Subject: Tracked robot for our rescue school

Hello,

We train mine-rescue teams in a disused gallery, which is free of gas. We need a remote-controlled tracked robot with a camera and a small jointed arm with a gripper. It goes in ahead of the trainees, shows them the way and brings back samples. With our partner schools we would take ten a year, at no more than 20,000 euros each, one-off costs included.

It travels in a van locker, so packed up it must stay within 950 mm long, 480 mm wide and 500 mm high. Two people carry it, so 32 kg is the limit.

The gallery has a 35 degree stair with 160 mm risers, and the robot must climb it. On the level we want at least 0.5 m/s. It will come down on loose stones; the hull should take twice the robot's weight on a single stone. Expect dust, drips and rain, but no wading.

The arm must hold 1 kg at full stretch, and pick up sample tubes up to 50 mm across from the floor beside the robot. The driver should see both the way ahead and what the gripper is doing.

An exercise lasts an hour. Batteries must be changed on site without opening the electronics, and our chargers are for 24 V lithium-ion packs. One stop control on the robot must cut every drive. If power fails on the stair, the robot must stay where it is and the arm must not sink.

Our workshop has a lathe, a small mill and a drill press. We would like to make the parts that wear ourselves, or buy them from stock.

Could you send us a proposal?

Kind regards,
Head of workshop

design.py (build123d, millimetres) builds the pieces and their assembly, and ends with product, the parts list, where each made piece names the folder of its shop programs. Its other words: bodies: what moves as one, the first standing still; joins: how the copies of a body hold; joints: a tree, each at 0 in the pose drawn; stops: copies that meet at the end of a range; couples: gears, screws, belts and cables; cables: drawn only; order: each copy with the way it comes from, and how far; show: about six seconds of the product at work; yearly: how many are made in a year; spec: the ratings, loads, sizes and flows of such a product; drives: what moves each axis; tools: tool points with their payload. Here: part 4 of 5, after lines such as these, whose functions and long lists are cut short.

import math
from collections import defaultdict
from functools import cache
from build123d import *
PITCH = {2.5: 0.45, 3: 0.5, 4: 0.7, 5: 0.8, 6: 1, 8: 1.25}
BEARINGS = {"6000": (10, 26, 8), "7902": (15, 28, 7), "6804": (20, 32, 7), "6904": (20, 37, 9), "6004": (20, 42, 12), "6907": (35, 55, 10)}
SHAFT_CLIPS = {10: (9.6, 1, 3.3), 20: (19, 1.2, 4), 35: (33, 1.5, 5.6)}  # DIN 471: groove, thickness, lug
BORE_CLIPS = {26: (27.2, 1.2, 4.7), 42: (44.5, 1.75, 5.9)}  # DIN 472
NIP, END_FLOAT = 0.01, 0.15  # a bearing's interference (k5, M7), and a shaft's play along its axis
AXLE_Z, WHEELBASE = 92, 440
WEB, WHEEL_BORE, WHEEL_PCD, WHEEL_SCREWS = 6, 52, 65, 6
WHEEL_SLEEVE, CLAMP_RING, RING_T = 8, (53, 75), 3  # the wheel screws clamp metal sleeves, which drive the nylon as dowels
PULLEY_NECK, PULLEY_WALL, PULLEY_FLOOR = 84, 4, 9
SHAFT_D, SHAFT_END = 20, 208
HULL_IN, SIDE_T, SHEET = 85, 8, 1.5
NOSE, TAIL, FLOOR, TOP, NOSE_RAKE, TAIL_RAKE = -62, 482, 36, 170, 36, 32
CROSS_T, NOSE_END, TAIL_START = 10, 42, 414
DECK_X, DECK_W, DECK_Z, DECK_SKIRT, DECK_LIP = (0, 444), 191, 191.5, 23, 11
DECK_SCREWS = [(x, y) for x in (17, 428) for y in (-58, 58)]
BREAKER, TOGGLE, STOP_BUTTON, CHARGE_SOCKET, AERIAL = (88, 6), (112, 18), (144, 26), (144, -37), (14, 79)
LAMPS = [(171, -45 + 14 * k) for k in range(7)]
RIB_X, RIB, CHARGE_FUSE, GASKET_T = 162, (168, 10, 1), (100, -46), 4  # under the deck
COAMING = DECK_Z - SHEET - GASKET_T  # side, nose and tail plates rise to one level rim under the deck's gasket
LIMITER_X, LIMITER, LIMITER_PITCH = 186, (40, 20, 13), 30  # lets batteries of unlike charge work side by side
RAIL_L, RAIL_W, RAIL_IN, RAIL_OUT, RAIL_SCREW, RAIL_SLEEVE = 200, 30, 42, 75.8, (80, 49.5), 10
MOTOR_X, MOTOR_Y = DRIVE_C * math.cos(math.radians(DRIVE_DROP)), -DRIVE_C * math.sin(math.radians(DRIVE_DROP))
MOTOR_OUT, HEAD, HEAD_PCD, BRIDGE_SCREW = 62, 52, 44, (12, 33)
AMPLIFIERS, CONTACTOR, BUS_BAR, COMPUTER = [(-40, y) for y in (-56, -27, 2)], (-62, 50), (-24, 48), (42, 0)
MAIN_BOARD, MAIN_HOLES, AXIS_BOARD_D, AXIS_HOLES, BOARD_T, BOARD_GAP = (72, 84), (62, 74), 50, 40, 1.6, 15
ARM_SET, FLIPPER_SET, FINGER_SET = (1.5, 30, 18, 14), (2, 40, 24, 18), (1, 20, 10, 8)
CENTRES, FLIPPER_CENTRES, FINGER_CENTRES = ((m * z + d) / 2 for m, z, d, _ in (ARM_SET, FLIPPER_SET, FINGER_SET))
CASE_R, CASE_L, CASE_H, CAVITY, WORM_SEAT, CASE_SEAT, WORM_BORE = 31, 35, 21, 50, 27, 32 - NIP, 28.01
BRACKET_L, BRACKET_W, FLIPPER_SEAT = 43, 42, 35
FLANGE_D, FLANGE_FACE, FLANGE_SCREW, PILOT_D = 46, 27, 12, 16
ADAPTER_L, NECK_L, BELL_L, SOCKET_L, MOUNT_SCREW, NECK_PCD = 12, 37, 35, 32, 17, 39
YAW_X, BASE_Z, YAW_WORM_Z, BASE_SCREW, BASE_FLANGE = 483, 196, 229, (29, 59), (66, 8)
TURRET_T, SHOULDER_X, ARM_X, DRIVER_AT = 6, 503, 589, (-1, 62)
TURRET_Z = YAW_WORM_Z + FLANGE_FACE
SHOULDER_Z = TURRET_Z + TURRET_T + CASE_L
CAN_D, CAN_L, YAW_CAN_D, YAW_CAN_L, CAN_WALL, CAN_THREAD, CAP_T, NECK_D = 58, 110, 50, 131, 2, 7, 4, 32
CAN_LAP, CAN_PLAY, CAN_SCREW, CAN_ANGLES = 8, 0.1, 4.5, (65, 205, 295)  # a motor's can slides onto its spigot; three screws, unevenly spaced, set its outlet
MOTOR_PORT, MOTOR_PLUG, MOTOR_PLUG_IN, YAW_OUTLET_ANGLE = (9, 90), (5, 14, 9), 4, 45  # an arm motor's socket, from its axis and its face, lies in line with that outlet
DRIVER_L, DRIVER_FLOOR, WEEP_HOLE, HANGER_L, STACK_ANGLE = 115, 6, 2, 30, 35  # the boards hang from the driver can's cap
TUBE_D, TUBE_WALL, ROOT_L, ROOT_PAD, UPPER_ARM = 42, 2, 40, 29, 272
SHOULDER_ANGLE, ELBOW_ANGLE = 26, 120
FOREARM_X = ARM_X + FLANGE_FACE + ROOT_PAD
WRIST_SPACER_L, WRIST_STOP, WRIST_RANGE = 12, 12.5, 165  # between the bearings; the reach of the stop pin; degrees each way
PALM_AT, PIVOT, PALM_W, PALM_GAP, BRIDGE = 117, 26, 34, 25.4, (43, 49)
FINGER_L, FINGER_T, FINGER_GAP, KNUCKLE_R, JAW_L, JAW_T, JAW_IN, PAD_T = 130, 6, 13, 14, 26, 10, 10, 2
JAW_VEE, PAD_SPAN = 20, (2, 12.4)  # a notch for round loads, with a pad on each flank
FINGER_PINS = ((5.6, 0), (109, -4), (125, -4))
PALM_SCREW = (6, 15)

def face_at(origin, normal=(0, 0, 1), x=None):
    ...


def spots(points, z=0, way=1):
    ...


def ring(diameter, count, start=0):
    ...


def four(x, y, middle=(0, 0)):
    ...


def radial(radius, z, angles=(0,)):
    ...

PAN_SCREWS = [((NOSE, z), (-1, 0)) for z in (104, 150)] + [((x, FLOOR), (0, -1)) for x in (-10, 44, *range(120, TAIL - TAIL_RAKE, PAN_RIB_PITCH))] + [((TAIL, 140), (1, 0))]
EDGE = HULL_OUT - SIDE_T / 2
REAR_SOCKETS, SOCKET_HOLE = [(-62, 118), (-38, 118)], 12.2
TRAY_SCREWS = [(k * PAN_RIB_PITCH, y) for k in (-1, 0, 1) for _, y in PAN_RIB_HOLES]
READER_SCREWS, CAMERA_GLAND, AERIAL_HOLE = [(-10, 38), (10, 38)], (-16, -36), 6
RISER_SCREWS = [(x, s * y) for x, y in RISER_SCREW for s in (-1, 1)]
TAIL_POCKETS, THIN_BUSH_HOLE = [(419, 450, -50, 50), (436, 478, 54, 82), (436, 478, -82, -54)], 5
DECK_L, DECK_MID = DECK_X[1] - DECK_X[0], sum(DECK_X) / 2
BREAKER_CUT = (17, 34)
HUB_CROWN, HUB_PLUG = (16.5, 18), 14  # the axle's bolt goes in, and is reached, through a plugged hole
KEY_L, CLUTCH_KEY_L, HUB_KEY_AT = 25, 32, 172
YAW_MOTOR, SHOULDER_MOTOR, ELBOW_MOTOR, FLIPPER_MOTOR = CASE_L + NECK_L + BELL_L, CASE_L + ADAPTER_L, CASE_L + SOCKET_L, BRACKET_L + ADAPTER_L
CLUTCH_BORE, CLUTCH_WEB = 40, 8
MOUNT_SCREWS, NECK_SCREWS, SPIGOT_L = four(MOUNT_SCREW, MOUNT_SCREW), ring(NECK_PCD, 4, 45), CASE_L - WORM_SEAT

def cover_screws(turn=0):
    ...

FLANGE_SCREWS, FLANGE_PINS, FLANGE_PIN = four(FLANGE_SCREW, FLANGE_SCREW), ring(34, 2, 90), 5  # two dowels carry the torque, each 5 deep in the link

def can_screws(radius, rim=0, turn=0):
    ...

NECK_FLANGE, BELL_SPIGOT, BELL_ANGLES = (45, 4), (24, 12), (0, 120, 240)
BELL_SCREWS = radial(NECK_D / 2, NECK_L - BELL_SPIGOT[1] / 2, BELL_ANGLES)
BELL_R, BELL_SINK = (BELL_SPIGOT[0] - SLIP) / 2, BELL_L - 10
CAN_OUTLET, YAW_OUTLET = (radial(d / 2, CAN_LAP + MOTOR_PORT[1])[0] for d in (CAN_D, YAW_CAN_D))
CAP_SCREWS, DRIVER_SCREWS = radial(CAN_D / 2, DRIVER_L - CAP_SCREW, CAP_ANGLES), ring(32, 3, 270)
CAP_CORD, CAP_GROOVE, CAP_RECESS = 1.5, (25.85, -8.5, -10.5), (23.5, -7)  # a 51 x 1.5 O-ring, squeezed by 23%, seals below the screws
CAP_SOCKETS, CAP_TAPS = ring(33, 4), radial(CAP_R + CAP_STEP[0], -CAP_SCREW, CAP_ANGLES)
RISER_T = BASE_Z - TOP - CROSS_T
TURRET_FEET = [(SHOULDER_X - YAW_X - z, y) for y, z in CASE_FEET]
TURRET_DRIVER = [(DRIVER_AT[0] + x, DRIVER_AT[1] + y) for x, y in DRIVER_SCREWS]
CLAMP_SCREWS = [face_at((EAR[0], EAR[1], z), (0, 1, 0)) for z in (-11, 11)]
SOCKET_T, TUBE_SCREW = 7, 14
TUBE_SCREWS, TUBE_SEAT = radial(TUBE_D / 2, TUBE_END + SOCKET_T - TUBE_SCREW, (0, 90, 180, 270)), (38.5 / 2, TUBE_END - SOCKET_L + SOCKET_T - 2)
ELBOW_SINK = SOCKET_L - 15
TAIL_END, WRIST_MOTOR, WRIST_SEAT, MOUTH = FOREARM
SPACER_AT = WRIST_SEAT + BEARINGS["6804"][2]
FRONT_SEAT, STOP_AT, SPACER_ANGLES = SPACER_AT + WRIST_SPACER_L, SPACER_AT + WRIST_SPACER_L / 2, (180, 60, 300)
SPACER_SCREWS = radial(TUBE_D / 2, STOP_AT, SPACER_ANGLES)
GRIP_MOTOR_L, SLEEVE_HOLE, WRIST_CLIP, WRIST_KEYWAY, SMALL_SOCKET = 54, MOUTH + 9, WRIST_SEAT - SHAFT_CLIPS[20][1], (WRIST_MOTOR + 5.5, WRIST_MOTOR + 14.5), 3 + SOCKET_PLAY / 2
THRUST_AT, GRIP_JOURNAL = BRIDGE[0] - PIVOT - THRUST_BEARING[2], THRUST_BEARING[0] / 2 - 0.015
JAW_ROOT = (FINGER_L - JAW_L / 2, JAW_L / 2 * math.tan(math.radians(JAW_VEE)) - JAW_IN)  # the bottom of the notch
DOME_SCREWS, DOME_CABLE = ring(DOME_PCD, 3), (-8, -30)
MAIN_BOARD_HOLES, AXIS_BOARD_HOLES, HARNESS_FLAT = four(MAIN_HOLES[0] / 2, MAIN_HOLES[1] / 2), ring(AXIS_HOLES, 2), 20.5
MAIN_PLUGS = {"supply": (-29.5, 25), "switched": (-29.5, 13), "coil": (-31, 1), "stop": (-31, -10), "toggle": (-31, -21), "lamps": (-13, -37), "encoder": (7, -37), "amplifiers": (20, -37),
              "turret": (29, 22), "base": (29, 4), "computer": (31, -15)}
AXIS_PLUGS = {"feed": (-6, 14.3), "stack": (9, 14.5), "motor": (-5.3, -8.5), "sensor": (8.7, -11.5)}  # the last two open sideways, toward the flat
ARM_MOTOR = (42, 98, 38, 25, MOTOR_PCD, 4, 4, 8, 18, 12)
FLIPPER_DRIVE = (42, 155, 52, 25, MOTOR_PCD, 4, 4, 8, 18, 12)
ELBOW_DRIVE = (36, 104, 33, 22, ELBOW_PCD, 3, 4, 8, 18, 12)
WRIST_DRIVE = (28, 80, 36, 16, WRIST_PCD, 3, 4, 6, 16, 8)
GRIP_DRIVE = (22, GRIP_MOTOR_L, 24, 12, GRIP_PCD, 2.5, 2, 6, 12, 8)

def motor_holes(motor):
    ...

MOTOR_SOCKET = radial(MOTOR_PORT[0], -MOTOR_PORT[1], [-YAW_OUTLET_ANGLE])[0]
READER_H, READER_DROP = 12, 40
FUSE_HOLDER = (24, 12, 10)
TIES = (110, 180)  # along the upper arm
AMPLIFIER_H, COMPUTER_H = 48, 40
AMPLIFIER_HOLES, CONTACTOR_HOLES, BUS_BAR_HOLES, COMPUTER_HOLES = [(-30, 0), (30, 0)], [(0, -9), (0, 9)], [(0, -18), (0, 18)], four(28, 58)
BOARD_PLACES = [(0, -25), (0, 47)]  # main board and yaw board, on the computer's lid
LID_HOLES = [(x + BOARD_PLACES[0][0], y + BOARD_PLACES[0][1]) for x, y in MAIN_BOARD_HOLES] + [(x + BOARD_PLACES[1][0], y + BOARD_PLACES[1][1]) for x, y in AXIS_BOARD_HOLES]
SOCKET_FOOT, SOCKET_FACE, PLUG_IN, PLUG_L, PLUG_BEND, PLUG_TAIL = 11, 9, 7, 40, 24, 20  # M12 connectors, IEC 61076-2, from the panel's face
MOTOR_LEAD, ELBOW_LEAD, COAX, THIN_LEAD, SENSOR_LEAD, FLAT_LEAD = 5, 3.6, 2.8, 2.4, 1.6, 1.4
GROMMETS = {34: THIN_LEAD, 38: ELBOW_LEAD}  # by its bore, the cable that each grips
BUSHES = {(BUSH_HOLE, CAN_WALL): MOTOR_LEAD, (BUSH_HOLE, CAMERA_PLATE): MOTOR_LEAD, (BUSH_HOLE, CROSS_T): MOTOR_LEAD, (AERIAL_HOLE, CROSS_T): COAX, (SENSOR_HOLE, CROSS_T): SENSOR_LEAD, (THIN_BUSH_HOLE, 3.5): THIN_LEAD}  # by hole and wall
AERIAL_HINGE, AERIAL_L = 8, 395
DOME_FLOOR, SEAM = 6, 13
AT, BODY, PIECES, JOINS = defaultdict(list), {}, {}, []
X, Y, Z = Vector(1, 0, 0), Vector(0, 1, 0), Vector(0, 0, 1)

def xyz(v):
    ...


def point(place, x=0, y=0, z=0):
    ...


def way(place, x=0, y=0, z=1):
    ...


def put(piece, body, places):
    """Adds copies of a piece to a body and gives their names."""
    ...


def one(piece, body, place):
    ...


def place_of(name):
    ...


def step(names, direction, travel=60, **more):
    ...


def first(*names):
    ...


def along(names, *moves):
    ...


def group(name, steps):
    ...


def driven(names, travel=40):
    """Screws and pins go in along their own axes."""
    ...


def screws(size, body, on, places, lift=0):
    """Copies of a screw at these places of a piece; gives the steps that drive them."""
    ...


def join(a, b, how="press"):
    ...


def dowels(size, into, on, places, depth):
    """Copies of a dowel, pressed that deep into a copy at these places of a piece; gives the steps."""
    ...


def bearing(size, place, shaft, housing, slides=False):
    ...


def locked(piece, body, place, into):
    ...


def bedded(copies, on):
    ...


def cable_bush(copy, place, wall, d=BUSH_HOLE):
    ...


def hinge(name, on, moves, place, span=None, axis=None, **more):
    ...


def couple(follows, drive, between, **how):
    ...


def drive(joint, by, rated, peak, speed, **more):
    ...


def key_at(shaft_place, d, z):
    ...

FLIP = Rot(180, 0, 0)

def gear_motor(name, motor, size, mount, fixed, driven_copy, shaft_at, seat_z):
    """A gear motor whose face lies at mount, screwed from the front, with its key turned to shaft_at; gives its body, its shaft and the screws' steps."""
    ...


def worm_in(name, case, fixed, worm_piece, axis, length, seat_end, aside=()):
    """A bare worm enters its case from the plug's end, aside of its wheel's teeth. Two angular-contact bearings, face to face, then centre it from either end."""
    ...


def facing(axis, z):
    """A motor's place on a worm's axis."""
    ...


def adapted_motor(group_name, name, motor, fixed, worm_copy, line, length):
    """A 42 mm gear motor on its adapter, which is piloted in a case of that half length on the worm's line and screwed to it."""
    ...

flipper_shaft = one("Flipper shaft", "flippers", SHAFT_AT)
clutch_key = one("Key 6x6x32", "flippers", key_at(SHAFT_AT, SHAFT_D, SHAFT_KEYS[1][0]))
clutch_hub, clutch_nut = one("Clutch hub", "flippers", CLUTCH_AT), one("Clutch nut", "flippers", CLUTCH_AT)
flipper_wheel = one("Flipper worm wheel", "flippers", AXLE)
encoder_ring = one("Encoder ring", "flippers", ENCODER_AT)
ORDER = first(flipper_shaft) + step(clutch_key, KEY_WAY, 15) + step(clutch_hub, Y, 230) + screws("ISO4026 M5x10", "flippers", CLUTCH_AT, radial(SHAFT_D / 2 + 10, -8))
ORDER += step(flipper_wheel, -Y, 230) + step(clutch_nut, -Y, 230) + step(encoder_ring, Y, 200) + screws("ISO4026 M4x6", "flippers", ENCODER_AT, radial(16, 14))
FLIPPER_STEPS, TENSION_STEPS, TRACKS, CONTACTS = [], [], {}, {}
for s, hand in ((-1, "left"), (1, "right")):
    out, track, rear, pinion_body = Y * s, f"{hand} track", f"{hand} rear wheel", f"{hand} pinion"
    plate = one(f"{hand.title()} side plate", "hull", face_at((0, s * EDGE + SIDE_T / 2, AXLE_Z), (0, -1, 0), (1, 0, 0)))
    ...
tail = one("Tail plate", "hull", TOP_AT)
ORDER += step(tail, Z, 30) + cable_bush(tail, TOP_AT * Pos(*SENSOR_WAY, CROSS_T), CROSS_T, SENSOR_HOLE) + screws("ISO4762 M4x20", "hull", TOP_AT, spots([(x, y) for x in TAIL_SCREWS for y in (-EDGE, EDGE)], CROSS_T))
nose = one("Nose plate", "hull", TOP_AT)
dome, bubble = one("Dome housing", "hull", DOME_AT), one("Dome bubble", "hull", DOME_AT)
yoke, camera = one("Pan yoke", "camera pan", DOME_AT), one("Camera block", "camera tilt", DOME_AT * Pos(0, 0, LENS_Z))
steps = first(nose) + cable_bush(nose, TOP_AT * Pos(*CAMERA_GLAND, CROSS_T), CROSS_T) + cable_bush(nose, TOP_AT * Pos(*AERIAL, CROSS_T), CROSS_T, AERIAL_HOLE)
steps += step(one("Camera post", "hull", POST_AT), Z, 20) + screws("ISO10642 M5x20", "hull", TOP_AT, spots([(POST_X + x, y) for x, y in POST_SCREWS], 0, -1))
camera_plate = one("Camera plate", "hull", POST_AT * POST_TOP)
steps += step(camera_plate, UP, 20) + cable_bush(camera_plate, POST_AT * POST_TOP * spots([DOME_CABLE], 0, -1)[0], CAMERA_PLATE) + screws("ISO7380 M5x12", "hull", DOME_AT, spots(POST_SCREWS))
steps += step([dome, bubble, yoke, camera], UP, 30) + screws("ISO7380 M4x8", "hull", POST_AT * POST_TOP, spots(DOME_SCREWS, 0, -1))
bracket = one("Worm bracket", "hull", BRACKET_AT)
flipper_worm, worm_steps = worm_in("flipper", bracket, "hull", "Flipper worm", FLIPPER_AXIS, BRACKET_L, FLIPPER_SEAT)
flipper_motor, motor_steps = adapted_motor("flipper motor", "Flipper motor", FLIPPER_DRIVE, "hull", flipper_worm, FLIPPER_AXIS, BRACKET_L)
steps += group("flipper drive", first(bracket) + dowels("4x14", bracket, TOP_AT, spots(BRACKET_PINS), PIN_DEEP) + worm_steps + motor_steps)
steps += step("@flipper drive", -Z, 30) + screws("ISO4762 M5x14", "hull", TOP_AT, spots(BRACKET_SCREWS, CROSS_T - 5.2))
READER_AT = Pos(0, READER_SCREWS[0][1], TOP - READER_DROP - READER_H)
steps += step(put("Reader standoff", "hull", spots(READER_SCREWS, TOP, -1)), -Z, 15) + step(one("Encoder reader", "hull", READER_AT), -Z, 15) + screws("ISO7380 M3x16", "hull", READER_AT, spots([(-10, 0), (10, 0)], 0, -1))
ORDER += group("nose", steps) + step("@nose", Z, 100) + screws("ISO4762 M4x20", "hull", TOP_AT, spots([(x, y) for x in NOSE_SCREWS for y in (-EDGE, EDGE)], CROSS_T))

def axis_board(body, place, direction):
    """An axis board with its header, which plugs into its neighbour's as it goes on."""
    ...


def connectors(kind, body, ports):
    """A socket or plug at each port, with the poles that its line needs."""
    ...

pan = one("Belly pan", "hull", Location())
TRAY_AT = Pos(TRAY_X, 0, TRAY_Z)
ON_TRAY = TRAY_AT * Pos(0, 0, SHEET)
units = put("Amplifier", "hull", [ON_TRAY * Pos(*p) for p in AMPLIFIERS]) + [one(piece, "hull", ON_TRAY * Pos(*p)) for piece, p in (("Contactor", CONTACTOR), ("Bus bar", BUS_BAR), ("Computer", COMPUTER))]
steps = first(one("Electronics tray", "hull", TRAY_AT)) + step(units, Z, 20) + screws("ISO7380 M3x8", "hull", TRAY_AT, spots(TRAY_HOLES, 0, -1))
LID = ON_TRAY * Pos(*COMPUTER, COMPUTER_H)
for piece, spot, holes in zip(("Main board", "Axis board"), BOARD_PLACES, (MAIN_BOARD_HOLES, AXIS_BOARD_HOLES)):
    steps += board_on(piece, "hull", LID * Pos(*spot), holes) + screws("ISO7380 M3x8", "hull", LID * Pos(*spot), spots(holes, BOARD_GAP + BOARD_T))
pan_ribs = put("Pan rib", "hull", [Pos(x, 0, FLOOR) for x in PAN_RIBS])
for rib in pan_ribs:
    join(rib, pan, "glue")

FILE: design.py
REAR_PORTS = {line: face_at((TAIL + SHEET, y, z), (1, 0, 0)) for line, (y, z) in zip(("base", "feed"), REAR_SOCKETS)}
rear_sockets = connectors("Socket", "hull", REAR_PORTS)
ORDER += group("tray", steps) + group("pan", first(pan) + step(pan_ribs, Z, 140) + step(rear_sockets, X, 20) + step(put("Gland nut", "hull", [at * Pos(0, 0, -SHEET - 5) for at in REAR_PORTS.values()]), -X, 15)
                                      + step("@tray", Z, 140) + screws("ISO7380 M3x8", "hull", TRAY_AT, spots(TRAY_SCREWS, SHEET)))
ORDER += step("@pan", -Z, 150) + screws("ISO7380 M4x10", "hull", Location(), [face_at((x, y, z), (i, 0, k)) for (x, z), (i, k) in PAN_SCREWS for y in (-EDGE, EDGE)], SHEET)
ORDER += TENSION_STEPS + FLIPPER_STEPS
for hand in ("Left", "Right"):
    bedded([pan, nose, tail], f"{hand} side plate-1")
bedded([nose, tail, *rear_sockets], pan)

# Deck with the switch panel and the aerial
DECK_AT, PANEL = Pos(DECK_MID, 0, DECK_Z), lambda spot: Pos(*spot, DECK_Z)
deck, breaker = one("Deck cover", "hull", DECK_AT), one("Main breaker", "hull", PANEL(BREAKER))
lamps = put("Panel lamp", "hull", map(PANEL, LAMPS))
foot, whip = one("Aerial foot", "hull", PANEL(AERIAL)), one("Aerial whip", "aerial", PANEL(AERIAL) * Pos(0, 0, AERIAL_HINGE) * Rot(0, 90, 0))
join(breaker, deck, "snap")
for lamp in lamps:
    join(lamp, deck, "snap")
hinge("aerial", "hull", "aerial", place_of(whip), [0, 90], -Y, holds_by=[whip, foot])
steps = first(deck) + step([one("Breaker seal", "hull", PANEL(BREAKER)), *put("Lamp seal", "hull", map(PANEL, LAMPS))], Z, 10) + step(breaker, Z, 30) + step(lamps, Z, 20) + step([foot, whip], Z, 20) + step([one("Stop button", "hull", PANEL(STOP_BUTTON)), one("Charge socket", "hull", PANEL(CHARGE_SOCKET))], Z, 30)
steps += step(one("Toggle switch", "hull", PANEL(TOGGLE)), -Z, 30) + step(one("Panel nut M6", "hull", PANEL(TOGGLE)), Z, 25) + step(one("Panel nut M6", "hull", PANEL(AERIAL) * Pos(0, 0, -SHEET - 2.5)), -Z, 15)
rib, fuse = one("Deck rib", "hull", PANEL((RIB_X, 0)) * Pos(0, 0, -SHEET - RIB[1] / 2)), one("Charge fuse", "hull", PANEL(CHARGE_FUSE) * Pos(0, 0, -SHEET) * FLIP)
gasket = one("Deck gasket", "hull", Pos((NOSE_END + TAIL_START) / 2, 0, COAMING))
bedded([foot, "Stop button-1", "Charge socket-1", "Toggle switch-1"], deck)
join(rib, deck, "glue")
join(fuse, deck, "glue")
for frame in (nose, tail, "Left side plate-1", "Right side plate-1"):
    join(gasket, frame, "glue")
steps += step(put("Panel nut M16", "hull", [PANEL(p) * Pos(0, 0, -SHEET - 3) for p in (STOP_BUTTON, CHARGE_SOCKET)]), -Z, 30) + step([rib, fuse], -Z, 30)
ORDER += step(put("Deck standoff", "hull", spots(DECK_SCREWS, TOP + CROSS_T)), Z, 15) + step(gasket, Z, 30) + group("deck", steps) + along("@deck", Z * 40, X * 15, Z * 30)
ORDER += screws("ISO4762 M4x8", "hull", Location(), spots(DECK_SCREWS[:2], DECK_Z)) + screws("ISO7380 M4x8", "hull", Location(), spots(DECK_SCREWS[2:], DECK_Z))


WORM_ASIDE = 3.3  # clears the wheel's teeth inside the bearings' bore


def worm_joint(name, case_piece, worm_piece, fixed, moving, frame, turn, flipped=False):
    """frame: the case's place, Z toward the cover; turn: of the output shaft in it.
    Gives the worm, its line in the case, the output shaft, and the steps that go before that shaft and those that close the joint."""
    case, on_shaft, up = one(case_piece, fixed, frame), frame * Rot(0, 0, turn), way(frame)
    sign = 1 if flipped else -1
    line = frame * face_at((0, sign * CENTRES, 0), (1, 0, 0), (0, 0, sign))
    worm_copy, worm_steps = worm_in(name, case, fixed, worm_piece, line * Rot(0, 0, sign * ARM_SET[1] * turn - 90), CASE_L, WORM_SEAT, [way(frame, 0, sign * WORM_ASIDE, 0)])
    shaft, wheel = one("Joint shaft", moving, on_shaft), one("Worm wheel", moving, on_shaft)
    cover_at = frame * Rot(0, 0, 180 * flipped)
    cover, sensor, magnet = one("Case cover", fixed, cover_at), one("Angle sensor", fixed, cover_at * Pos(0, 0, 23)), one("Sensor magnet", moving, on_shaft * Pos(0, 0, 18))
    join(sensor, cover, "glue")
    join(magnet, shaft, "glue")
    opening = first(case) + step(bearing("6804", frame * Pos(0, 0, -18), shaft, case), up, 70)
    closing = step(wheel, up, 70) + step(one("Key 6x6x20", moving, key_at(on_shaft, SHAFT_D, 0)), up, 70)
    closing += step(bearing("6804", frame * Pos(0, 0, 11), shaft, cover), up, 40) + step(one("Shaft circlip 20", moving, on_shaft * Pos(0, 0, 18 + END_FLOAT)), up, 30) + step(magnet, up, 30)
    closing += group(name + " cover", first(cover) + step(sensor, -up, 25)) + step(f"@{name} cover", up, 40) + screws("ISO4762 M3x8", fixed, cover_at, spots(cover_screws(), CASE_H + 3))
    couple(name + " worm", name, [worm_copy, wheel], ratio=sign * ARM_SET[1])
    return worm_copy, line, shaft, opening, closing + worm_steps


def pinned(shaft, size="4x10"):
    """A joint shaft with the dowels in its flange."""
    return first(shaft) + dowels(size, shaft, place_of(shaft), spots(FLANGE_PINS, -FLANGE_FACE, -1), FLANGE_PIN)

def link_root(piece, body, place, shaft, size):
    """A tube clamp on a joint shaft's flange; gives the clamp, the flange's screws and the clamp's screws."""
    return one(piece, body, place), screws(size, body, place_of(shaft), spots(FLANGE_SCREWS, 5 - FLANGE_FACE)), screws("ISO4762 M4x16", body, place, CLAMP_SCREWS)


def arm_way(degrees):
    return Vector(0, math.cos(math.radians(degrees)), math.sin(math.radians(degrees)))


UPPER, FORE = arm_way(SHOULDER_ANGLE), arm_way(SHOULDER_ANGLE + ELBOW_ANGLE)
YAW_AT = face_at((YAW_X, 0, YAW_WORM_Z), (0, 0, -1), (1, 0, 0))
SHOULDER_AT = face_at((SHOULDER_X, 0, SHOULDER_Z), (-1, 0, 0), (0, 0, 1))
UPPER_AT = face_at((ARM_X, 0, SHOULDER_Z), UPPER, (1, 0, 0))
ELBOW_AT = face_at(UPPER_AT.position + UPPER * UPPER_ARM + arm_way(SHOULDER_ANGLE + 90) * CENTRES, (-1, 0, 0), -UPPER)
FORE_AT = face_at(ELBOW_AT.position + X * (FOREARM_X - ARM_X), FORE, (1, 0, 0))
PALM = FORE_AT * Pos(0, 0, PALM_AT)

# Gripper
palm, WORM_AT = one("Palm", "hand", PALM), PALM * Pos(0, 0, PIVOT)
grip_worm, grip_bush = one("Gripper worm", "gripper worm", WORM_AT), one("Worm bush", "hand", PALM * Pos(0, 0, BRIDGE[0]))
join(grip_bush, palm)
thrust = [one(piece, body, WORM_AT * Pos(0, 0, THRUST_AT)) for piece, body in (("Thrust shaft washer", "gripper worm"), ("Thrust housing washer", "hand"))]
grip_motor, grip_shaft, fixing = gear_motor("Gripper motor", GRIP_DRIVE, "ISO4762 M2.5x8", PALM, "hand", grip_worm, PALM, 4)
sleeve = one("Wrist shaft", "hand", FORE_AT)
steps = group("gripper motor", first(grip_motor, grip_shaft) + step(grip_worm, FORE, 20) + step(thrust, FORE, 15))
steps += first(palm) + step(grip_bush, FORE, 15) + step("@gripper motor", -FORE, 60) + fixing + step(sleeve, -FORE, 70) + screws("ISO4762 M3x10", "hand", PALM, spots(four(*PALM_SCREW), 4))
steps += cable_bush(sleeve, FORE_AT * radial(15, SLEEVE_HOLE)[0], 3.5, THIN_BUSH_HOLE)
hinge("gripper worm", "hand", "gripper worm", WORM_AT)
for k, finger in ((1, "upper finger"), (-1, "lower finger")):
    pivot = WORM_AT * Pos(0, k * FINGER_CENTRES)
    blade = pivot * face_at((0, 0, 0), (-k, 0, 0), (0, 0, 1))
    wheel = one("Finger gear", finger, pivot * face_at((0, 0, 0), (1, 0, 0), (0, 0, 1)))
    plates = put("Finger plate", finger, [blade * Pos(0, 0, z) for z in (FINGER_GAP / 2, -FINGER_GAP / 2 - FINGER_T)])
    jaw = one("Jaw", finger, blade)
    pads = put("Jaw pad", finger, [blade * Pos(*JAW_ROOT) * Rot(0, 0, -j * JAW_VEE) * face_at((j * sum(PAD_SPAN) / 2, 0, 0), (0, -1, 0), (1, 0, 0)) for j in (-1, 1)])
    pins = put("Dowel 3x24", finger, [blade * at for at in spots(FINGER_PINS, -12)])
    pin = one("Dowel 5x32", "hand", pivot * face_at((-16, 0, 0), (1, 0, 0)))
    for dowel, middle in zip(pins, (wheel, jaw, jaw)):
        for other in (*plates, middle):
            join(dowel, other)
    for pad in pads:
        join(pad, jaw, "glue")
    join(pin, palm)
    across = way(blade)
    steps += group(finger, first(plates[1]) + step(pins, across, 30) + step([wheel, jaw], across, 30) + step(plates[0], across, 30) + driven(pads, 4))
    steps += step("@" + finger, way(PALM, 0, k, 0), 50) + driven([pin])
    hinge(finger, "hand", finger, pivot, [-1.6, 14], way(blade))
    if k > 0:
        couple("gripper worm", finger, [grip_worm, wheel], ratio=-FINGER_SET[1])
    else:
        couple(finger, "gripper worm", [wheel, grip_worm], ratio=-1 / FINGER_SET[1])
drive("upper finger", [grip_motor, grip_shaft], 3.6, 5, 6)

# Forearm and wrist
forearm = one("Forearm", "forearm", FORE_AT)
WRIST_MOTOR_AT = FORE_AT * Pos(0, 0, WRIST_MOTOR)
wrist_motor, wrist_shaft, fixing = gear_motor("Wrist motor", WRIST_DRIVE, "ISO4762 M3x8", WRIST_MOTOR_AT, "forearm", sleeve, WRIST_MOTOR_AT, 4)
pair = [bearing("6804", FORE_AT * Pos(0, 0, z), sleeve, forearm, slides=True) for z in (FRONT_SEAT, WRIST_SEAT)]
stop_pin = dowels("3x10", sleeve, FORE_AT, radial(WRIST_STOP, STOP_AT), 10)
steps += step(pair[0], -FORE, 40) + stop_pin + step(one("Wrist spacer", "forearm", FORE_AT * Pos(0, 0, SPACER_AT)), -FORE, 30) + step(pair[1], -FORE, 20) + step(one("Shaft circlip 20", "hand", FORE_AT * Pos(0, 0, WRIST_CLIP)), -FORE, 15)
grommet = one("Tail grommet", "forearm", FORE_AT * Pos(0, 0, TAIL_END))
join(grommet, forearm)
stop_screw = screws("ISO4762 M3x10", "forearm", FORE_AT, SPACER_SCREWS[:1])
FOREARM_STEPS = group("gripper", steps) + group("forearm", first(forearm) + step([wrist_motor, wrist_shaft], -FORE, 120) + fixing + step("@gripper", FORE, 50)
                                                + stop_screw + screws("ISO7380 M3x8", "forearm", FORE_AT, SPACER_SCREWS[1:]) + step(grommet, -FORE, 15))
hinge("wrist", "forearm", "hand", FORE_AT, [-WRIST_RANGE, WRIST_RANGE])
STOPS = [{"joint": "wrist", "at": at, "between": stop_pin[0]["put"] + stop_screw[0]["put"]} for at in (-WRIST_RANGE, WRIST_RANGE)]
drive("wrist", [wrist_motor, wrist_shaft], 1, 2, 60)

# Elbow and upper arm
elbow_worm, ELBOW_LINE, elbow_shaft, opening, closing = worm_joint("elbow", "Elbow case", "Elbow worm", "upper arm", "forearm", ELBOW_AT, 180 - ELBOW_ANGLE)
fore_root, flange_screws, fore_clamp = link_root("Forearm root", "forearm", FORE_AT, elbow_shaft, "ISO10642 M4x14")
join(forearm, fore_root, "clamp")
SOCKET_AT = ELBOW_LINE * Pos(0, 0, CASE_L)
elbow_motor, elbow_motor_shaft, fixing = gear_motor("Elbow motor", ELBOW_DRIVE, "ISO4762 M3x20", facing(ELBOW_LINE, ELBOW_MOTOR), "upper arm", elbow_worm, facing(place_of(elbow_worm), ELBOW_MOTOR), SOCKET_L - ELBOW_SINK)
tube = one("Upper arm tube", "upper arm", UPPER_AT)
steps = group("elbow output", pinned(elbow_shaft) + step(fore_root, X, 15) + flange_screws) + group("elbow motor", first(elbow_motor, elbow_motor_shaft) + step(one("Elbow socket", "upper arm", SOCKET_AT), UPPER, 40) + fixing)
steps += opening + step("@elbow output", X, 60) + closing + step("@elbow motor", -UPPER, 60) + screws("ISO4762 M3x12", "upper arm", SOCKET_AT, spots(MOUNT_SCREWS, SOCKET_T))
steps += step(tube, -UPPER, 150) + screws("ISO7380 M4x10", "upper arm", UPPER_AT, TUBE_SCREWS)
UPPER_STEPS = group("upper arm", steps + FOREARM_STEPS + step("@forearm", FORE, 120) + fore_clamp)
hinge("elbow", "upper arm", "forearm", ELBOW_AT, [ELBOW_ANGLE - 135, ELBOW_ANGLE + 135])
drive("elbow", [elbow_motor, elbow_motor_shaft], 6, 10, 30)

# Shoulder, with the driver can beside it on the turret plate
shoulder_worm, SHOULDER_LINE, shoulder_shaft, opening, closing = worm_joint("shoulder", "Shoulder case", "Shoulder worm", "turret", "upper arm", SHOULDER_AT, 90 - SHOULDER_ANGLE)
upper_root, flange_screws, upper_clamp = link_root("Upper arm root", "upper arm", UPPER_AT, shoulder_shaft, "ISO10642 M4x45")
join(tube, upper_root, "clamp")
spacer = one("Shoulder spacer", "upper arm", place_of(shoulder_shaft) * Pos(0, 0, -FLANGE_FACE) * FLIP)
shoulder_motor, motor_steps = adapted_motor("shoulder motor", "Arm motor", ARM_MOTOR, "turret", shoulder_worm, SHOULDER_LINE * Rot(0, 0, 90), CASE_L)
SHOULDER_CAN = place_of("Motor adapter-2") * Pos(0, 0, ADAPTER_L - CAN_LAP)
steps = group("shoulder output", pinned(shoulder_shaft, "4x40") + step(spacer, X, 45) + step(upper_root, X, 15) + flange_screws)
steps += opening + step("@shoulder output", X, 60) + closing + motor_steps


def can_on(piece, cap_piece, d, length, place, outlet, mount, motor):
    """A can slides over its motor without turning, with the motor's lead in its bush. The lead is plugged in through the open end, and then the cap is screwed on."""
    body, up, socket = BODY[mount], way(place), place_of(motor) * MOTOR_SOCKET
    tube, plug = one(piece, body, place), one("Motor plug", body, socket)
    bedded([tube], mount)
    join(plug, motor)
    steps = group(piece.lower(), first(tube) + cable_bush(tube, place * outlet, CAN_WALL)) + step("@" + piece.lower(), up, 130) + screws("ISO7380 M3x8", body, place, can_screws(d / 2))
    return steps + along(plug, way(socket) * (MOTOR_PLUG_IN + 1), up * 50) + step(locked(cap_piece, body, place * Pos(0, 0, length), tube), up, 15)


steps += can_on("Drive can", "Can cap", CAN_D, CAN_L, SHOULDER_CAN, CAN_OUTLET, "Motor adapter-2", shoulder_motor[0])
TURRET_AT = Pos(YAW_X, 0, TURRET_Z)
DRIVER = TURRET_AT * Pos(*DRIVER_AT, TURRET_T)
steps += step(one("Turret plate", "turret", TURRET_AT), -Z, 15) + screws("ISO10642 M4x12", "turret", TURRET_AT, spots(TURRET_FEET, 0, -1))
steps += step(one("Driver can", "turret", DRIVER), Z, 30) + screws("ISO10642 M4x12", "turret", TURRET_AT, spots(TURRET_DRIVER, 0, -1))
# Cap, sockets and boards are built and wired in the open, and go into the can as one unit; the arm's cables plug in from outside.
DRIVER_TOP = DRIVER * Pos(0, 0, DRIVER_L)
CAP_PORTS = {line: DRIVER_TOP * Pos(*spot, CAP_T) * Rot(0, 0, turn) for (line, turn), spot in zip((("hand", -20), ("feed", 10), ("shoulder", -90), ("elbow", -20)), CAP_SOCKETS)}
HANGER = DRIVER_TOP * Pos(0, 0, CAP_RECESS[1]) * Rot(0, 0, STACK_ANGLE)
BOARDS = [HANGER * Pos(0, 0, -HANGER_L - k * (BOARD_GAP + BOARD_T)) for k in range(4)]  # their upper faces: shoulder, elbow, wrist, gripper
HANGING = spots(AXIS_BOARD_HOLES, -BOARD_T, -1)
stack = first(one("Gland cap", "turret", DRIVER_TOP)) + step(one("Cap seal", "turret", DRIVER_TOP * Pos(0, 0, sum(CAP_GROOVE[1:]) / 2)), -Z, 10) + step(connectors("Socket", "turret", CAP_PORTS), Z, 15)
stack += step(put("Hanger standoff", "turret", [HANGER * at for at in spots(AXIS_BOARD_HOLES, 0, -1)]), -Z, 15)
for level in BOARDS[:-1]:
    stack += axis_board("turret", level * Pos(0, 0, -BOARD_T), -Z) + step(put("Board standoff", "turret", [level * at for at in HANGING]), -Z, 15)
stack += axis_board("turret", BOARDS[-1] * Pos(0, 0, -BOARD_T), -Z) + screws("ISO7380 M3x8", "turret", BOARDS[-1], HANGING)
steps += group("drivers", stack) + step("@drivers", Z, 110) + screws("ISO7380 M3x8", "turret", DRIVER, CAP_SCREWS)
hinge("shoulder", "turret", "upper arm", SHOULDER_AT, [SHOULDER_ANGLE - 180, SHOULDER_ANGLE])
drive("shoulder", shoulder_motor, 20, 30, 20)

# Arm base
yaw_worm, YAW_LINE, yaw_shaft, opening, closing = worm_joint("base", "Yaw case", "Yaw worm", "hull", "turret", YAW_AT, 0, flipped=True)
yaw_motor, yaw_motor_shaft, fixing = gear_motor("Arm motor", ARM_MOTOR, "ISO4762 M4x16", facing(YAW_LINE, YAW_MOTOR), "hull", yaw_worm, facing(place_of(yaw_worm), YAW_MOTOR), BELL_L - BELL_SINK)
NECK_AT, YAW_CAN_AT = YAW_LINE * Pos(0, 0, CASE_L), YAW_LINE * Pos(0, 0, YAW_MOTOR - CAN_LAP) * Rot(0, 0, YAW_OUTLET_ANGLE)
steps = group("turret", steps + group("base output", pinned(yaw_shaft)) + step("@base output", -Z, 15) + screws("ISO10642 M4x10", "turret", YAW_AT, spots(FLANGE_SCREWS, 5 - FLANGE_FACE)))
steps += group("yaw motor", first(yaw_motor, yaw_motor_shaft) + step(one("Yaw bell", "hull", NECK_AT * Pos(0, 0, NECK_L)), -X, 50) + fixing)
steps += opening + step("@turret", Z, 60) + closing + step(one("Yaw neck", "hull", NECK_AT), X, 90) + screws("ISO4762 M3x10", "hull", NECK_AT, spots(NECK_SCREWS, NECK_FLANGE[1]))
steps += step("@yaw motor", X, 60) + screws("ISO7380 M3x8", "hull", NECK_AT, BELL_SCREWS)
steps += can_on("Yaw can", "Yaw cap", YAW_CAN_D, YAW_CAN_L, YAW_CAN_AT, YAW_OUTLET, "Yaw bell-1", yaw_motor)
RISER_AT = Pos(YAW_X, 0, TOP + CROSS_T)
ORDER += step(one("Arm riser", "hull", RISER_AT), Z, 30) + screws("ISO4762 M6x18", "hull", RISER_AT, spots(RISER_SCREWS, RISER_T - 6.5))
ORDER += group("arm base", steps) + step("@arm base", Z, 40) + screws("ISO4762 M5x20", "hull", RISER_AT, spots(four(*BASE_SCREW), RISER_T + BASE_FLANGE[1]))
grommet = one("Root grommet", "upper arm", UPPER_AT * Pos(0, 0, -ROOT_L / 2))
join(grommet, tube)
ties = put("Cable tie", "upper arm", [UPPER_AT * Pos(0, 0, z) for z in TIES])
for tie in ties:
    join(tie, tube, "clamp")
ORDER += UPPER_STEPS + step("@upper arm", UPPER, 60) + upper_clamp + step(grommet, -UPPER, 10) + [{"put": ties, "in_place": "tied"}]
ORDER += step(connectors("Angled plug", "turret", CAP_PORTS), Z, 20) + step(connectors("Straight plug", "hull", REAR_PORTS), X, 20)
hinge("base", "hull", "turret", YAW_AT, [-150, 150])
drive("base", [yaw_motor, yaw_motor_shaft], 10, 20, 30)


# ---- The pieces' materials, finishes and threads

def thread(male, d, pitch, z0, z1, x=0, y=0):
    return {"male": male, "d": d, "pitch": pitch, "from": [x, y, z0], "to": [x, y, z1]}


def holes(d, points, z0, z1):
    return [thread(False, d, PITCH[d], z0, z1, *p) for p in points]


def across(d, pitch, x0, x1, y=0, z=0):
    return {"male": False, "d": d, "pitch": pitch, "from": [x0, y, z], "to": [x1, y, z]}


def plug_thread(length, y):
    return [across(30, 1, -length, SPIGOT_L - 2.5 - length, y)]


def can_threads(d, length):
    return [thread(False, d - 3, 1, length, length - CAN_THREAD - 0.5)]


def cap_thread(d):
    return [thread(True, d - 3, 1, -2, 1 - CAN_THREAD)]


def made(material, finish, *pieces, **more):
    for piece in pieces:
        PIECES[piece] = {"folder": piece.lower().replace(" ", "_"), "material": material, "finish": finish, **more}


def bought(name, material, finish, pieces, **more):
    for piece, grams in pieces.items():
        PIECES[piece] = {"bought": name, "material": material, "finish": finish, "grams": grams, **more}


ALU, HARD, BENT, STEEL, NYLON = "aluminium 6061-T6", "aluminium 7075-T6", "aluminium 5052-H32", "alloy steel 42CrMo4", "PA6"
BRIGHT, BLACK, GREY, WHITE = "aluminium", "black anodised", "dark grey anodised", "#e4e4df plastic"
made(HARD, GREY, "Left side plate", "Right side plate", "Rear axle", "Axle slider", "Palm")
made(HARD, BRIGHT, "Wrist spacer")
made(ALU, GREY, "Nose plate", "Camera post", "Turret plate")
made(ALU, BRIGHT, "Tail plate", "Pan rib", "Bearing housing", "Motor bridge", "Case cover", "Shoulder spacer", "Upper arm root", "Upper arm tube", "Elbow socket", "Yaw neck", "Finger plate", "Jaw")
made(ALU, BLACK, "Arm riser", "Rear hub", "Flipper wheel hub", "Hub cap", "Tip hub", "Flipper plate", "Tip arm", "Forearm")
made(ALU, BLACK, "Forearm root", folder="upper_arm_root")
made(BENT, "#c9cbcd paint", "Deck cover")
made(BENT, "#9a9da0 paint", "Side box")
made(HARD, "#9a9da0 paint", "Belly pan")
made(BENT, BRIGHT, "Electronics tray", "Camera plate", "Clamp ring")
made("HDPE", "black plastic", "Belt rail")
made(NYLON, WHITE, "Main wheel", "Flipper wheel", "Tip wheel")
made(NYLON, "black plastic", "Flipper pulley")
made("HDPE", WHITE, "Belt skid")
made(HARD, GREY, "Drive shaft", "Drive gear", "Flipper hub", "Joint shaft", "Wrist shaft")
made("aluminium 6063-T6", BRIGHT, "Deck rib")
made(STEEL, "blackened steel", "Drive pinion", "Tip axle", "Flipper worm", "Yaw worm", "Shoulder worm", "Elbow worm", "Gripper worm")
made("stainless steel 420", "stainless steel", "Flipper shaft")
made("rubber NBR", "black rubber", "Jaw pad")
made("FR4", "green", "Main board", "Axis board")
made(ALU, BRIGHT, "Yaw case", threads=plug_thread(CASE_L, CENTRES))
made(ALU, BRIGHT, "Shoulder case", "Elbow case", threads=plug_thread(CASE_L, -CENTRES))
made(ALU, BRIGHT, "Worm bracket", threads=plug_thread(BRACKET_L, 0))
made(ALU, BRIGHT, "Worm plug", threads=[thread(True, 30, 1, 0, 5)])
made(ALU, BRIGHT, "Motor adapter", "Yaw bell", "Driver can")
made(ALU, BRIGHT, "Drive can", threads=can_threads(CAN_D, CAN_L))
made(ALU, BRIGHT, "Yaw can", threads=can_threads(YAW_CAN_D, YAW_CAN_L))
made(ALU, BRIGHT, "Can cap", threads=cap_thread(CAN_D))
made(ALU, BRIGHT, "Gland cap", threads=[thread(False, 12, 1.5, CAP_T, CAP_RECESS[1], *p) for p in CAP_SOCKETS])
made(ALU, BRIGHT, "Yaw cap", threads=cap_thread(YAW_CAN_D))

BEARING_NAMES = {"6904": "deep groove ball bearing 6904-2RS, 20 x 37 x 9", "6907": "deep groove ball bearing 6907-2RS, 35 x 55 x 10", "7902": "angular contact ball bearing 7902 A5, 25 degrees, sealed, 15 x 28 x 7"}
for size, (bore, outside, width) in BEARINGS.items():
    grams = 0.0042 * width * (outside**2 - bore**2)
    bought(BEARING_NAMES.get(size, f"BEARING {size}"), "bearing steel 100Cr6", "steel", {f"Inner ring {size}": round(0.3 * grams), f"Outer ring {size}": round(0.7 * grams)})
bought("miniature thrust ball bearing F5-12M, 5 x 12 x 4", "bearing steel 100Cr6", "steel", {"Thrust shaft washer": 1.3, "Thrust housing washer": 0.7})
for piece, (module, teeth, d, _), bore, grams in (("Worm wheel", ARM_SET, "20 with keyway", 184), ("Flipper worm wheel", FLIPPER_SET, "40 for a torque limiter", 425), ("Finger gear", FINGER_SET, "5 with pin hole", 30)):
    bought(f"throated worm wheel, tin bronze CuSn12, module {module}, {teeth} teeth, for a right-hand single-start worm of {d} mm, bore {bore}", "phosphor bronze", "bronze", {piece: grams})
for table, piece, name in ((SHAFT_CLIPS, "Shaft circlip", "shaft circlip DIN 471"), (BORE_CLIPS, "Bore circlip", "bore circlip DIN 472")):
    for d, (floor, thickness, lug) in table.items():
        bought(f"{name} {d} x {thickness}, groove {floor}", "spring steel", "blackened steel", {f"{piece} {d}": round(0.015 * floor * lug * thickness, 1)}, flexible=True)
for length in (14, 20, KEY_L, CLUTCH_KEY_L):
    bought(f"parallel key DIN6885 A 6 x 6 x {length}, steel C45", "steel C45", "bright steel", {f"Key 6x6x{length}": round(0.27 * length, 1)})
bought("aluminium round spacer M5 x 30, plain, outside 10", ALU, BRIGHT, {"Rail sleeve": 4.6})
for piece, length in (("Front wheel sleeve", WEB + PULLEY_FLOOR), ("Rear wheel sleeve", WEB)):
    bought(f"aluminium round spacer M5 x {length}, plain, outside {WHEEL_SLEEVE}", ALU, BRIGHT, {piece: round(0.076 * length, 1)})
bought("large or penny washer ISO7093 M5, 15 x 1, zinc steel", "steel", "zinc steel", {"Large washer M5": 1.2})
for size in ("3x24", "5x32"):
    PIECES[f"Dowel {size}"] = {"bought": f"ISO2338 {size}"}
PIECES.update({"Washer M5": {"bought": "ISO7089 M5", "finish": "blackened steel"}, "Thin nut M5": {"bought": "ISO4035 M5", "finish": "blackened steel"}, "Sensor magnet": {"bought": "MAGNET 8x3"}})  # the magnet is magnetised across its diameter
for piece, motor, name, grams in (("Arm motor", ARM_MOTOR, "42 mm, 24 V, 40 W, 36 to 1, 150 rpm, 2 N m", 430), ("Flipper motor", FLIPPER_DRIVE, "42 mm, 24 V, 150 W, 35 to 1, 200 rpm, 4.5 N m, power-off brake", 850),
                                  ("Elbow motor", ELBOW_DRIVE, "36 mm, 24 V, 15 W, 30 to 1, 150 rpm, 0.7 N m", 300), ("Wrist motor", WRIST_DRIVE, "28 mm, 24 V, 5 W, 400 to 1, 10 rpm, 1 N m", 160),
                                  ("Gripper motor", GRIP_DRIVE, "22 mm, 24 V, 5 W, 370 to 1, 20 rpm, 1 N m", 85)):
    bought(f"planetary gear motor {name}, keyed shaft, encoder", "steel", "steel", {piece: grams}, threads=holes(motor[5], motor_holes(motor), 0, -2 * motor[5]))
    bought(f"planetary gear motor {name}, keyed shaft, encoder", "steel", "steel", {piece + " shaft": round(0.0062 * motor[7] ** 2 * (motor[8] + 8))})
TRACK_UNIT = "right-angle planetary gear motor 52 mm, 24 V, 150 W, 25 to 1, 150 rpm, 6.3 N m, power-off brake, 500-line encoder"
bought(TRACK_UNIT, "steel", "dark grey paint", {"Track motor": 1050}, threads=holes(4, ring(HEAD_PCD - 4, 4, 45), 0, -9))
bought(TRACK_UNIT, "steel", "steel", {"Track motor shaft": 35})
bought("endless timing belt T20, 70 wide, 1400 long, polyurethane with steel cords, 35 cleats, K13 guide", "rubber", "#77797a rubber", {"Track belt": 800}, flexible=True)
bought("endless timing belt T10, 35 wide, 810 long, polyurethane with steel cords, 20 cleats, K6 guide", "rubber", "#77797a rubber", {"Flipper belt": 160}, flexible=True)
CLUTCH = "friction torque limiter 60 mm, bore 20, set to 70 N m"
bought(CLUTCH, "steel", "blackened steel", {"Clutch hub": 250}, threads=[thread(True, CLUTCH_BORE, 1.5, 12, 20), across(5, 0.8, 30, 10, 0, -8)])
bought(CLUTCH, "steel", "blackened steel", {"Clutch nut": 110}, threads=[thread(False, CLUTCH_BORE, 1.5, 12, 19)])
bought("magnetic encoder ring 51, bore 20, absolute", "steel", "blackened steel", {"Encoder ring": 110}, threads=[across(4, 0.7, 16, 10, 0, 14)])
bought("magnetic encoder reader, absolute, SSI, 5 V", "zinc", "zinc", {"Encoder reader": 25})
bought("on-axis magnetic angle sensor 22 mm, 12 bit, 5 V", "PA6", "black plastic", {"Angle sensor": 3})
bought("flanged wrapped bush 20 x 23 x 16.5, PTFE lined", "bronze", "bronze", {"Shaft bush": 16})
bought("sintered bronze bush 5 x 8 x 6", "sintered bronze", "bronze", {"Worm bush": 1.2})
bought("sealed lithium-ion battery pack 24 V 5 Ah, 7 cells in series, with protection, thermistor and floating 30 A docking socket", "ABS", "black plastic", {"Battery": 900})
DOCK_UNIT = "keyed two-pole docking connector 30 A, flange mount, with potted contacts and leads"
bought(DOCK_UNIT, "PA6", "black plastic", {"Battery plug": 4})
bought(DOCK_UNIT, "brass", "gold", {"Battery contact": 2.5})
bought("paralleling module 24 V with 20 A electronic fuse, back current limited to 5 A", "aluminium", "black anodised", {"Battery limiter": 20})
bought("O-ring 60 x 2, NBR 70, laid in an oblong groove", "rubber NBR", "black rubber", {"Slider seal": 0.7})
bought("O-ring 20 x 1.8, NBR 70, drawn squeezed to 1.5", "rubber NBR", "black rubber", {"Shaft seal": 0.2})
PIECES["Cap seal"] = {"bought": "ORING 51x1.5", "material": "rubber NBR", "finish": "black rubber"}
bought("self-adhesive closed-cell EPDM foam pad 160 x 30 x 20, drawn squeezed to 14", "foam", "black foam", {"Battery pad": 11})
bought("self-adhesive EPDM foam gasket 3 thick, drawn squeezed to 2", "foam", "black foam", {"Battery gasket": 1})
bought("self-adhesive EPDM foam gasket strip 8 wide, 6 thick, drawn squeezed to 4", "foam", "black foam", {"Deck gasket": 6})
bought("self-adhesive holder with 5 A blade fuse, 32 V", "PA6", "black plastic", {"Charge fuse": 7})
bought("stack-through socket header 2 x 4, 2.54 mm pitch, 3 A a pin", "PBT-GF30", "black plastic", {"Stacking header": 1.2})
bought("cable tie 2.5 x 200", "PA6", "black plastic", {"Cable tie": 0.5}, flexible=True)
bought("servo amplifier 24 V, 10 A, 20 A peak, with encoder input and brake output", "aluminium", "blue paint", {"Amplifier": 110}, threads=holes(3, AMPLIFIER_HOLES, 0, 7))
bought("embedded computer 12 V 10 W with wireless link, video server, separately fed camera port and attitude sensor", "aluminium", "aluminium", {"Computer": 330}, threads=holes(3, COMPUTER_HOLES, 0, 7) + holes(3, LID_HOLES, COMPUTER_H, COMPUTER_H - 7))
bought("two-pole contactor 24 V coil, 40 A", "PA6", "black plastic", {"Contactor": 45}, threads=holes(3, CONTACTOR_HOLES, 0, 7))
bought("two-pole distribution block 40 A with 30 A fuse", "PA6", "grey plastic", {"Bus bar": 45}, threads=holes(3, BUS_BAR_HOLES, 0, 7))
for piece, d, length, stud, deep in (("Board standoff", 3, BOARD_GAP, 6, 7), ("Hanger standoff", 3, HANGER_L, 6, 7), ("Reader standoff", 3, READER_DROP, 6, 8), ("Deck standoff", 4, 10, 8, 7.5)):
    bought(f"hexagon standoff M{d} x {length}, male and female", "brass", "nickel", {piece: round(0.05 * d * length, 1)}, threads=[thread(True, d, PITCH[d], 0, -stud), thread(False, d, PITCH[d], length, length - deep)])
for poles, rating in ((4, "T, 4 pins, 63 V, 12 A"), (8, "A, 8 pins, 30 V, 2 A"), (12, "A, 12 pins, 30 V, 1.5 A"), (17, "A, 17 pins, 30 V, 1.5 A")):
    bought(f"circular panel connector M12 {rating}, IP67, positionable, with leads and an O-ring on its M12 x 1.5 foot", "brass", "nickel", {f"Socket {poles} pole": 12},
           threads=[thread(True, 12, 1.5, 0, -SOCKET_FOOT), thread(False, 12, 1, SOCKET_FACE, SOCKET_FACE - PLUG_IN - 0.5)])
    plugs = {piece: 11 for piece in (f"Angled plug {poles} pole", f"Straight plug {poles} pole") if piece in AT}
    bought(f"circular cable plug M12 {rating}, IP67, moulded onto its leads", "TPU", "black plastic", plugs, threads=[thread(True, 12, 1, SOCKET_FACE + 1, SOCKET_FACE - PLUG_IN)])
bought("keyed six-pole crimp plug, 3 A a pin, with friction lock", "PA6", "white plastic", {"Motor plug": 0.8})
for piece, name, d, pitch, height in (("Gland nut", "lock nut M12 x 1.5", 12, 1.5, 5), ("Panel nut M6", "panel nut M6 x 0.75", 6, 0.75, 2.5), ("Panel nut M16", "panel nut M16 x 1", 16, 1, 3)):
    bought(name, "brass", "blackened steel", {piece: round(0.05 * d * height, 1)}, threads=[thread(False, d, pitch, 0, height)])
for piece, d in (("Tail grommet", 34), ("Root grommet", 38)):
    bought(f"rubber membrane grommet {d} mm, pierced by its {GROMMETS[d]} mm cable", "rubber", "black rubber", {piece: 4})
for (d, wall), lead in BUSHES.items():
    bought(f"snap-in rubber cable bush for a {d} mm hole in a {wall} mm wall, sealing on a {lead} mm cable", "rubber", "black rubber", {f"Cable bush {d}x{wall}": 0.5})
bought(f"snap-in rubber blanking plug for a {HUB_PLUG} mm hole", "rubber", "black rubber", {"Hub plug": 0.9})
bought("snap-in rocker circuit breaker 30 A, 32 V DC, main switch", "PA6", "white plastic", {"Main breaker": 25})
bought("flat panel seal 1 thick, sold with its breaker or lamp", "rubber EPDM", "black rubber", {"Breaker seal": 0.4, "Lamp seal": 0.1})

bought("toggle switch 3 A, for the computer and camera", "PA6", "black plastic", {"Toggle switch": 6}, threads=[thread(True, 6, 0.75, -SHEET, 6)])
bought("latching stop button 16 mm, 20 mm head, 1 NC, 3 A", "PA6", "#401412 plastic", {"Stop button": 14}, threads=[thread(True, 16, 1, 0, -12)])
bought("circular charging socket 16 mm, 2 poles, 5 A, with cap", "PA6", "black plastic", {"Charge socket": 12}, threads=[thread(True, 16, 1, 0, -12)])
bought("snap-in panel LED 5 mm, 10 mA, with leads", "PC", "#2c3a2c plastic", {"Panel lamp": 1})
AERIAL_UNIT = "hinged whip aerial 400 mm, M6 x 0.75 foot"
bought(AERIAL_UNIT, "brass", "chrome", {"Aerial foot": 6}, threads=[thread(True, 6, 0.75, 0, -9)])
bought(AERIAL_UNIT, "brass", "chrome", {"Aerial whip": 22})
DOME_UNIT = "pan-tilt low-light dome camera 134 mm with two servo motors and brass inserts, 12 V 6 W"
bought(DOME_UNIT, "ABS", "white plastic", {"Dome housing": 260}, threads=holes(4, DOME_SCREWS, 0, DOME_FLOOR))
bought(DOME_UNIT, "PC", "#1c1c1e plastic", {"Dome bubble": 30})
bought(DOME_UNIT, "ABS", "black plastic", {"Pan yoke": 90, "Camera block": 90})

# ---- Cables

CABLES = []


def cable(d, finish, *stops):
    """A body's name says what carries the points after it; (point, direction) fixes the way there."""
    body, points = "hull", []
    for stop in stops:
        if isinstance(stop, str):
            body = stop
        else:
            fixed = isinstance(stop, tuple) and len(stop) == 2
            points.append([body, Vector(stop[0] if fixed else stop), Vector(stop[1]) if fixed else None])
    for before, here, after in zip(points, points[1:], points[2:]):
        if here[2] is None:
            here[2] = (here[1] - before[1]).normalized() + (after[1] - here[1]).normalized()
    CABLES.append({"d": d, "finish": finish, "through": [[body, xyz(p), xyz(v.normalized())] for body, p, v in points]})


def arch(d, finish, a, b, rise=0):
    """From one upright terminal over to another."""
    span = Vector(b.X - a.X, b.Y - a.Y)
    cable(d, finish, (a, Z), (Vector(a.X, a.Y, max(a.Z, b.Z) + rise + min(span.length / 2, 30)) + span / 2, span), (b, -Z))


POWER, LEAD_WIRE, SIGNAL, PALE = "red plastic", "black rubber", "grey plastic", "#c8c8c4 plastic"
BASE_BOARD, MAIN_AT = LID * Pos(*BOARD_PLACES[1], BOARD_GAP + BOARD_T), LID * Pos(*BOARD_PLACES[0], BOARD_GAP + BOARD_T)
main_plug = lambda name: point(MAIN_AT, *MAIN_PLUGS[name])
axis_plug = lambda board, name, lift=0: point(board, *AXIS_PLUGS[name], lift)
amplifier = lambda k, x: point(ON_TRAY, AMPLIFIERS[k][0] + x, AMPLIFIERS[k][1] + 5, AMPLIFIER_H)
contactor = lambda x, y: point(ON_TRAY, CONTACTOR[0] + x, CONTACTOR[1] + y, 38)
bus_bar = lambda x, y: point(ON_TRAY, BUS_BAR[0] + x, BUS_BAR[1] + y, 24)
under = lambda spot, depth, x=0, y=0: point(PANEL(spot), x, y, -depth)

# Supply
for s in (-1, 1):
    lane = s * (HULL_IN - 8.5)
    limiter = lambda end, z=0: ((LIMITER_X + end * LIMITER[0] / 2, lane, AXLE_Z + RAIL_SCREW[1] + z), -X)
    for contact, finish, bow, z in zip(CONTACTS[s], (POWER, LEAD_WIRE), (9, 14), (-4, 4)):
        pin = place_of(contact).position
        cable(2.5, finish, (pin, -s * Y), (pin + (Z - s * Y) * bow, Z), limiter(1, z))
    cable(5, POWER, limiter(-1), (118, s * 68, 164), (under(BREAKER, 15, 0, s * (BREAKER_CUT[1] / 2 - 0.1)), -s * Y))
cable(3, POWER, (under(CHARGE_SOCKET, 11, -8), -X), (under(CHARGE_FUSE, 7, FUSE_HOLDER[0] / 2), -X))
cable(3, POWER, (under(CHARGE_FUSE, 7, -FUSE_HOLDER[0] / 2), -X), ((64, -28, 184), Y), (under(BREAKER, 10, 0.1 - BREAKER_CUT[0] / 2, -14), X))
cable(5, POWER, (under(BREAKER, 17, BREAKER_CUT[0] / 2 - 0.1, -4), X), (145, -4, 172), ((200, 0, 171), X), (280, 22, 138), (bus_bar(0, -16), -Z))
arch(4.5, POWER, bus_bar(0, 16), contactor(0, 9))
arch(4.5, POWER, contactor(8, -9), amplifier(2, -2))
for k in (2, 1):
    arch(4.5, POWER, amplifier(k, 5 * (2 * k - 3) + 1), amplifier(k - 1, 5 * (2 * k - 3) + 1))
    arch(2.5, SIGNAL, amplifier(k, 8 * k + 10), amplifier(k - 1, 8 * k + 10))
arch(3.5, POWER, bus_bar(5, 0), main_plug("supply"), 10)
arch(3.5, POWER, contactor(8, 1), main_plug("switched"), 20)
arch(2.5, LEAD_WIRE, contactor(-8, -9), main_plug("coil"), 28)

# Track and flipper drives
for k, s in ((0, -1), (2, 1)):
    for d, finish, terminal, x in ((5, LEAD_WIRE, -26, 140), (3.5, SIGNAL, -17, 149)):
        arch(d, finish, amplifier(k, terminal), Vector(MOTOR_X + x, s * (MOTOR_OUT - HEAD / 2), AXLE_Z + MOTOR_Y + 22), d)
for d, finish, terminal, z in ((5, LEAD_WIRE, -26, -7), (3.5, SIGNAL, -17, 7)):
    cable(d, finish, (amplifier(1, terminal), Z), ((FLIPPER_MOTOR + FLIPPER_DRIVE[1], 0, AXLE_Z + FLIPPER_CENTRES + z), -X))
cable(2.5, SIGNAL, (main_plug("amplifiers"), Z), ((370, -66, 136), -X), ((335, -58, 134), -X), (amplifier(0, 26), -Z))
cable(3, SIGNAL, (point(READER_AT, 15, 0, READER_H / 2), X), ((75, 42, 134), X), (200, 34, 150), (340, -50, 160), (main_plug("encoder"), -Z))

# Deck
cable(3, LEAD_WIRE, (under(STOP_BUTTON, 19, 8), X), ((205, 22, 166), (4, -1, 0)), (310, -24, 158), (main_plug("stop"), -Z))
cable(2.5, LEAD_WIRE, (under(TOGGLE, 10, 6, -4), X), (148, 7, 178), ((175, 4, 174), X), (310, -38, 164), (main_plug("toggle"), -Z))
to_lamp_pin = lambda k: [((270, -52 + 2 * k, 176), X), (point(MAIN_AT, MAIN_PLUGS["lamps"][0] + 2.5 * (k - 3.5), MAIN_PLUGS["lamps"][1]), -Z)]
for k, lamp in enumerate(LAMPS):
    cable(1.6, SIGNAL, (under(lamp, 12), -Z), (under(lamp, 19, 8), X), *to_lamp_pin(k))
for lamp, following in zip(LAMPS, LAMPS[1:]):
    cable(1.6, LEAD_WIRE, (under(lamp, 10, 0, 2.5), Y), (under(following, 10, 0, -2.5), Y))
cable(1.6, LEAD_WIRE, (under(LAMPS[-1], 10, 2.5), X), *to_lamp_pin(len(LAMPS)))

# Computer, aerial and camera
ports = lambda y, z: point(ON_TRAY, COMPUTER[0] + 36, y, z)
cable(3, LEAD_WIRE, (main_plug("computer"), Z), ((418, -34, 124), X), ((434, -24, 92), -Z), (ports(-16, 20), -X))
cable(COAX, LEAD_WIRE, (ports(52, 24), X), ((426, 62, 100), Z), ((385, 64, 146), -X), ((120, 64, 146), -X), ((30, AERIAL[1], 152), -X), ((*AERIAL, TOP - 2), Z), (under(AERIAL, 9), Z))
NOSE_HOLE = Vector(*CAMERA_GLAND, TOP)
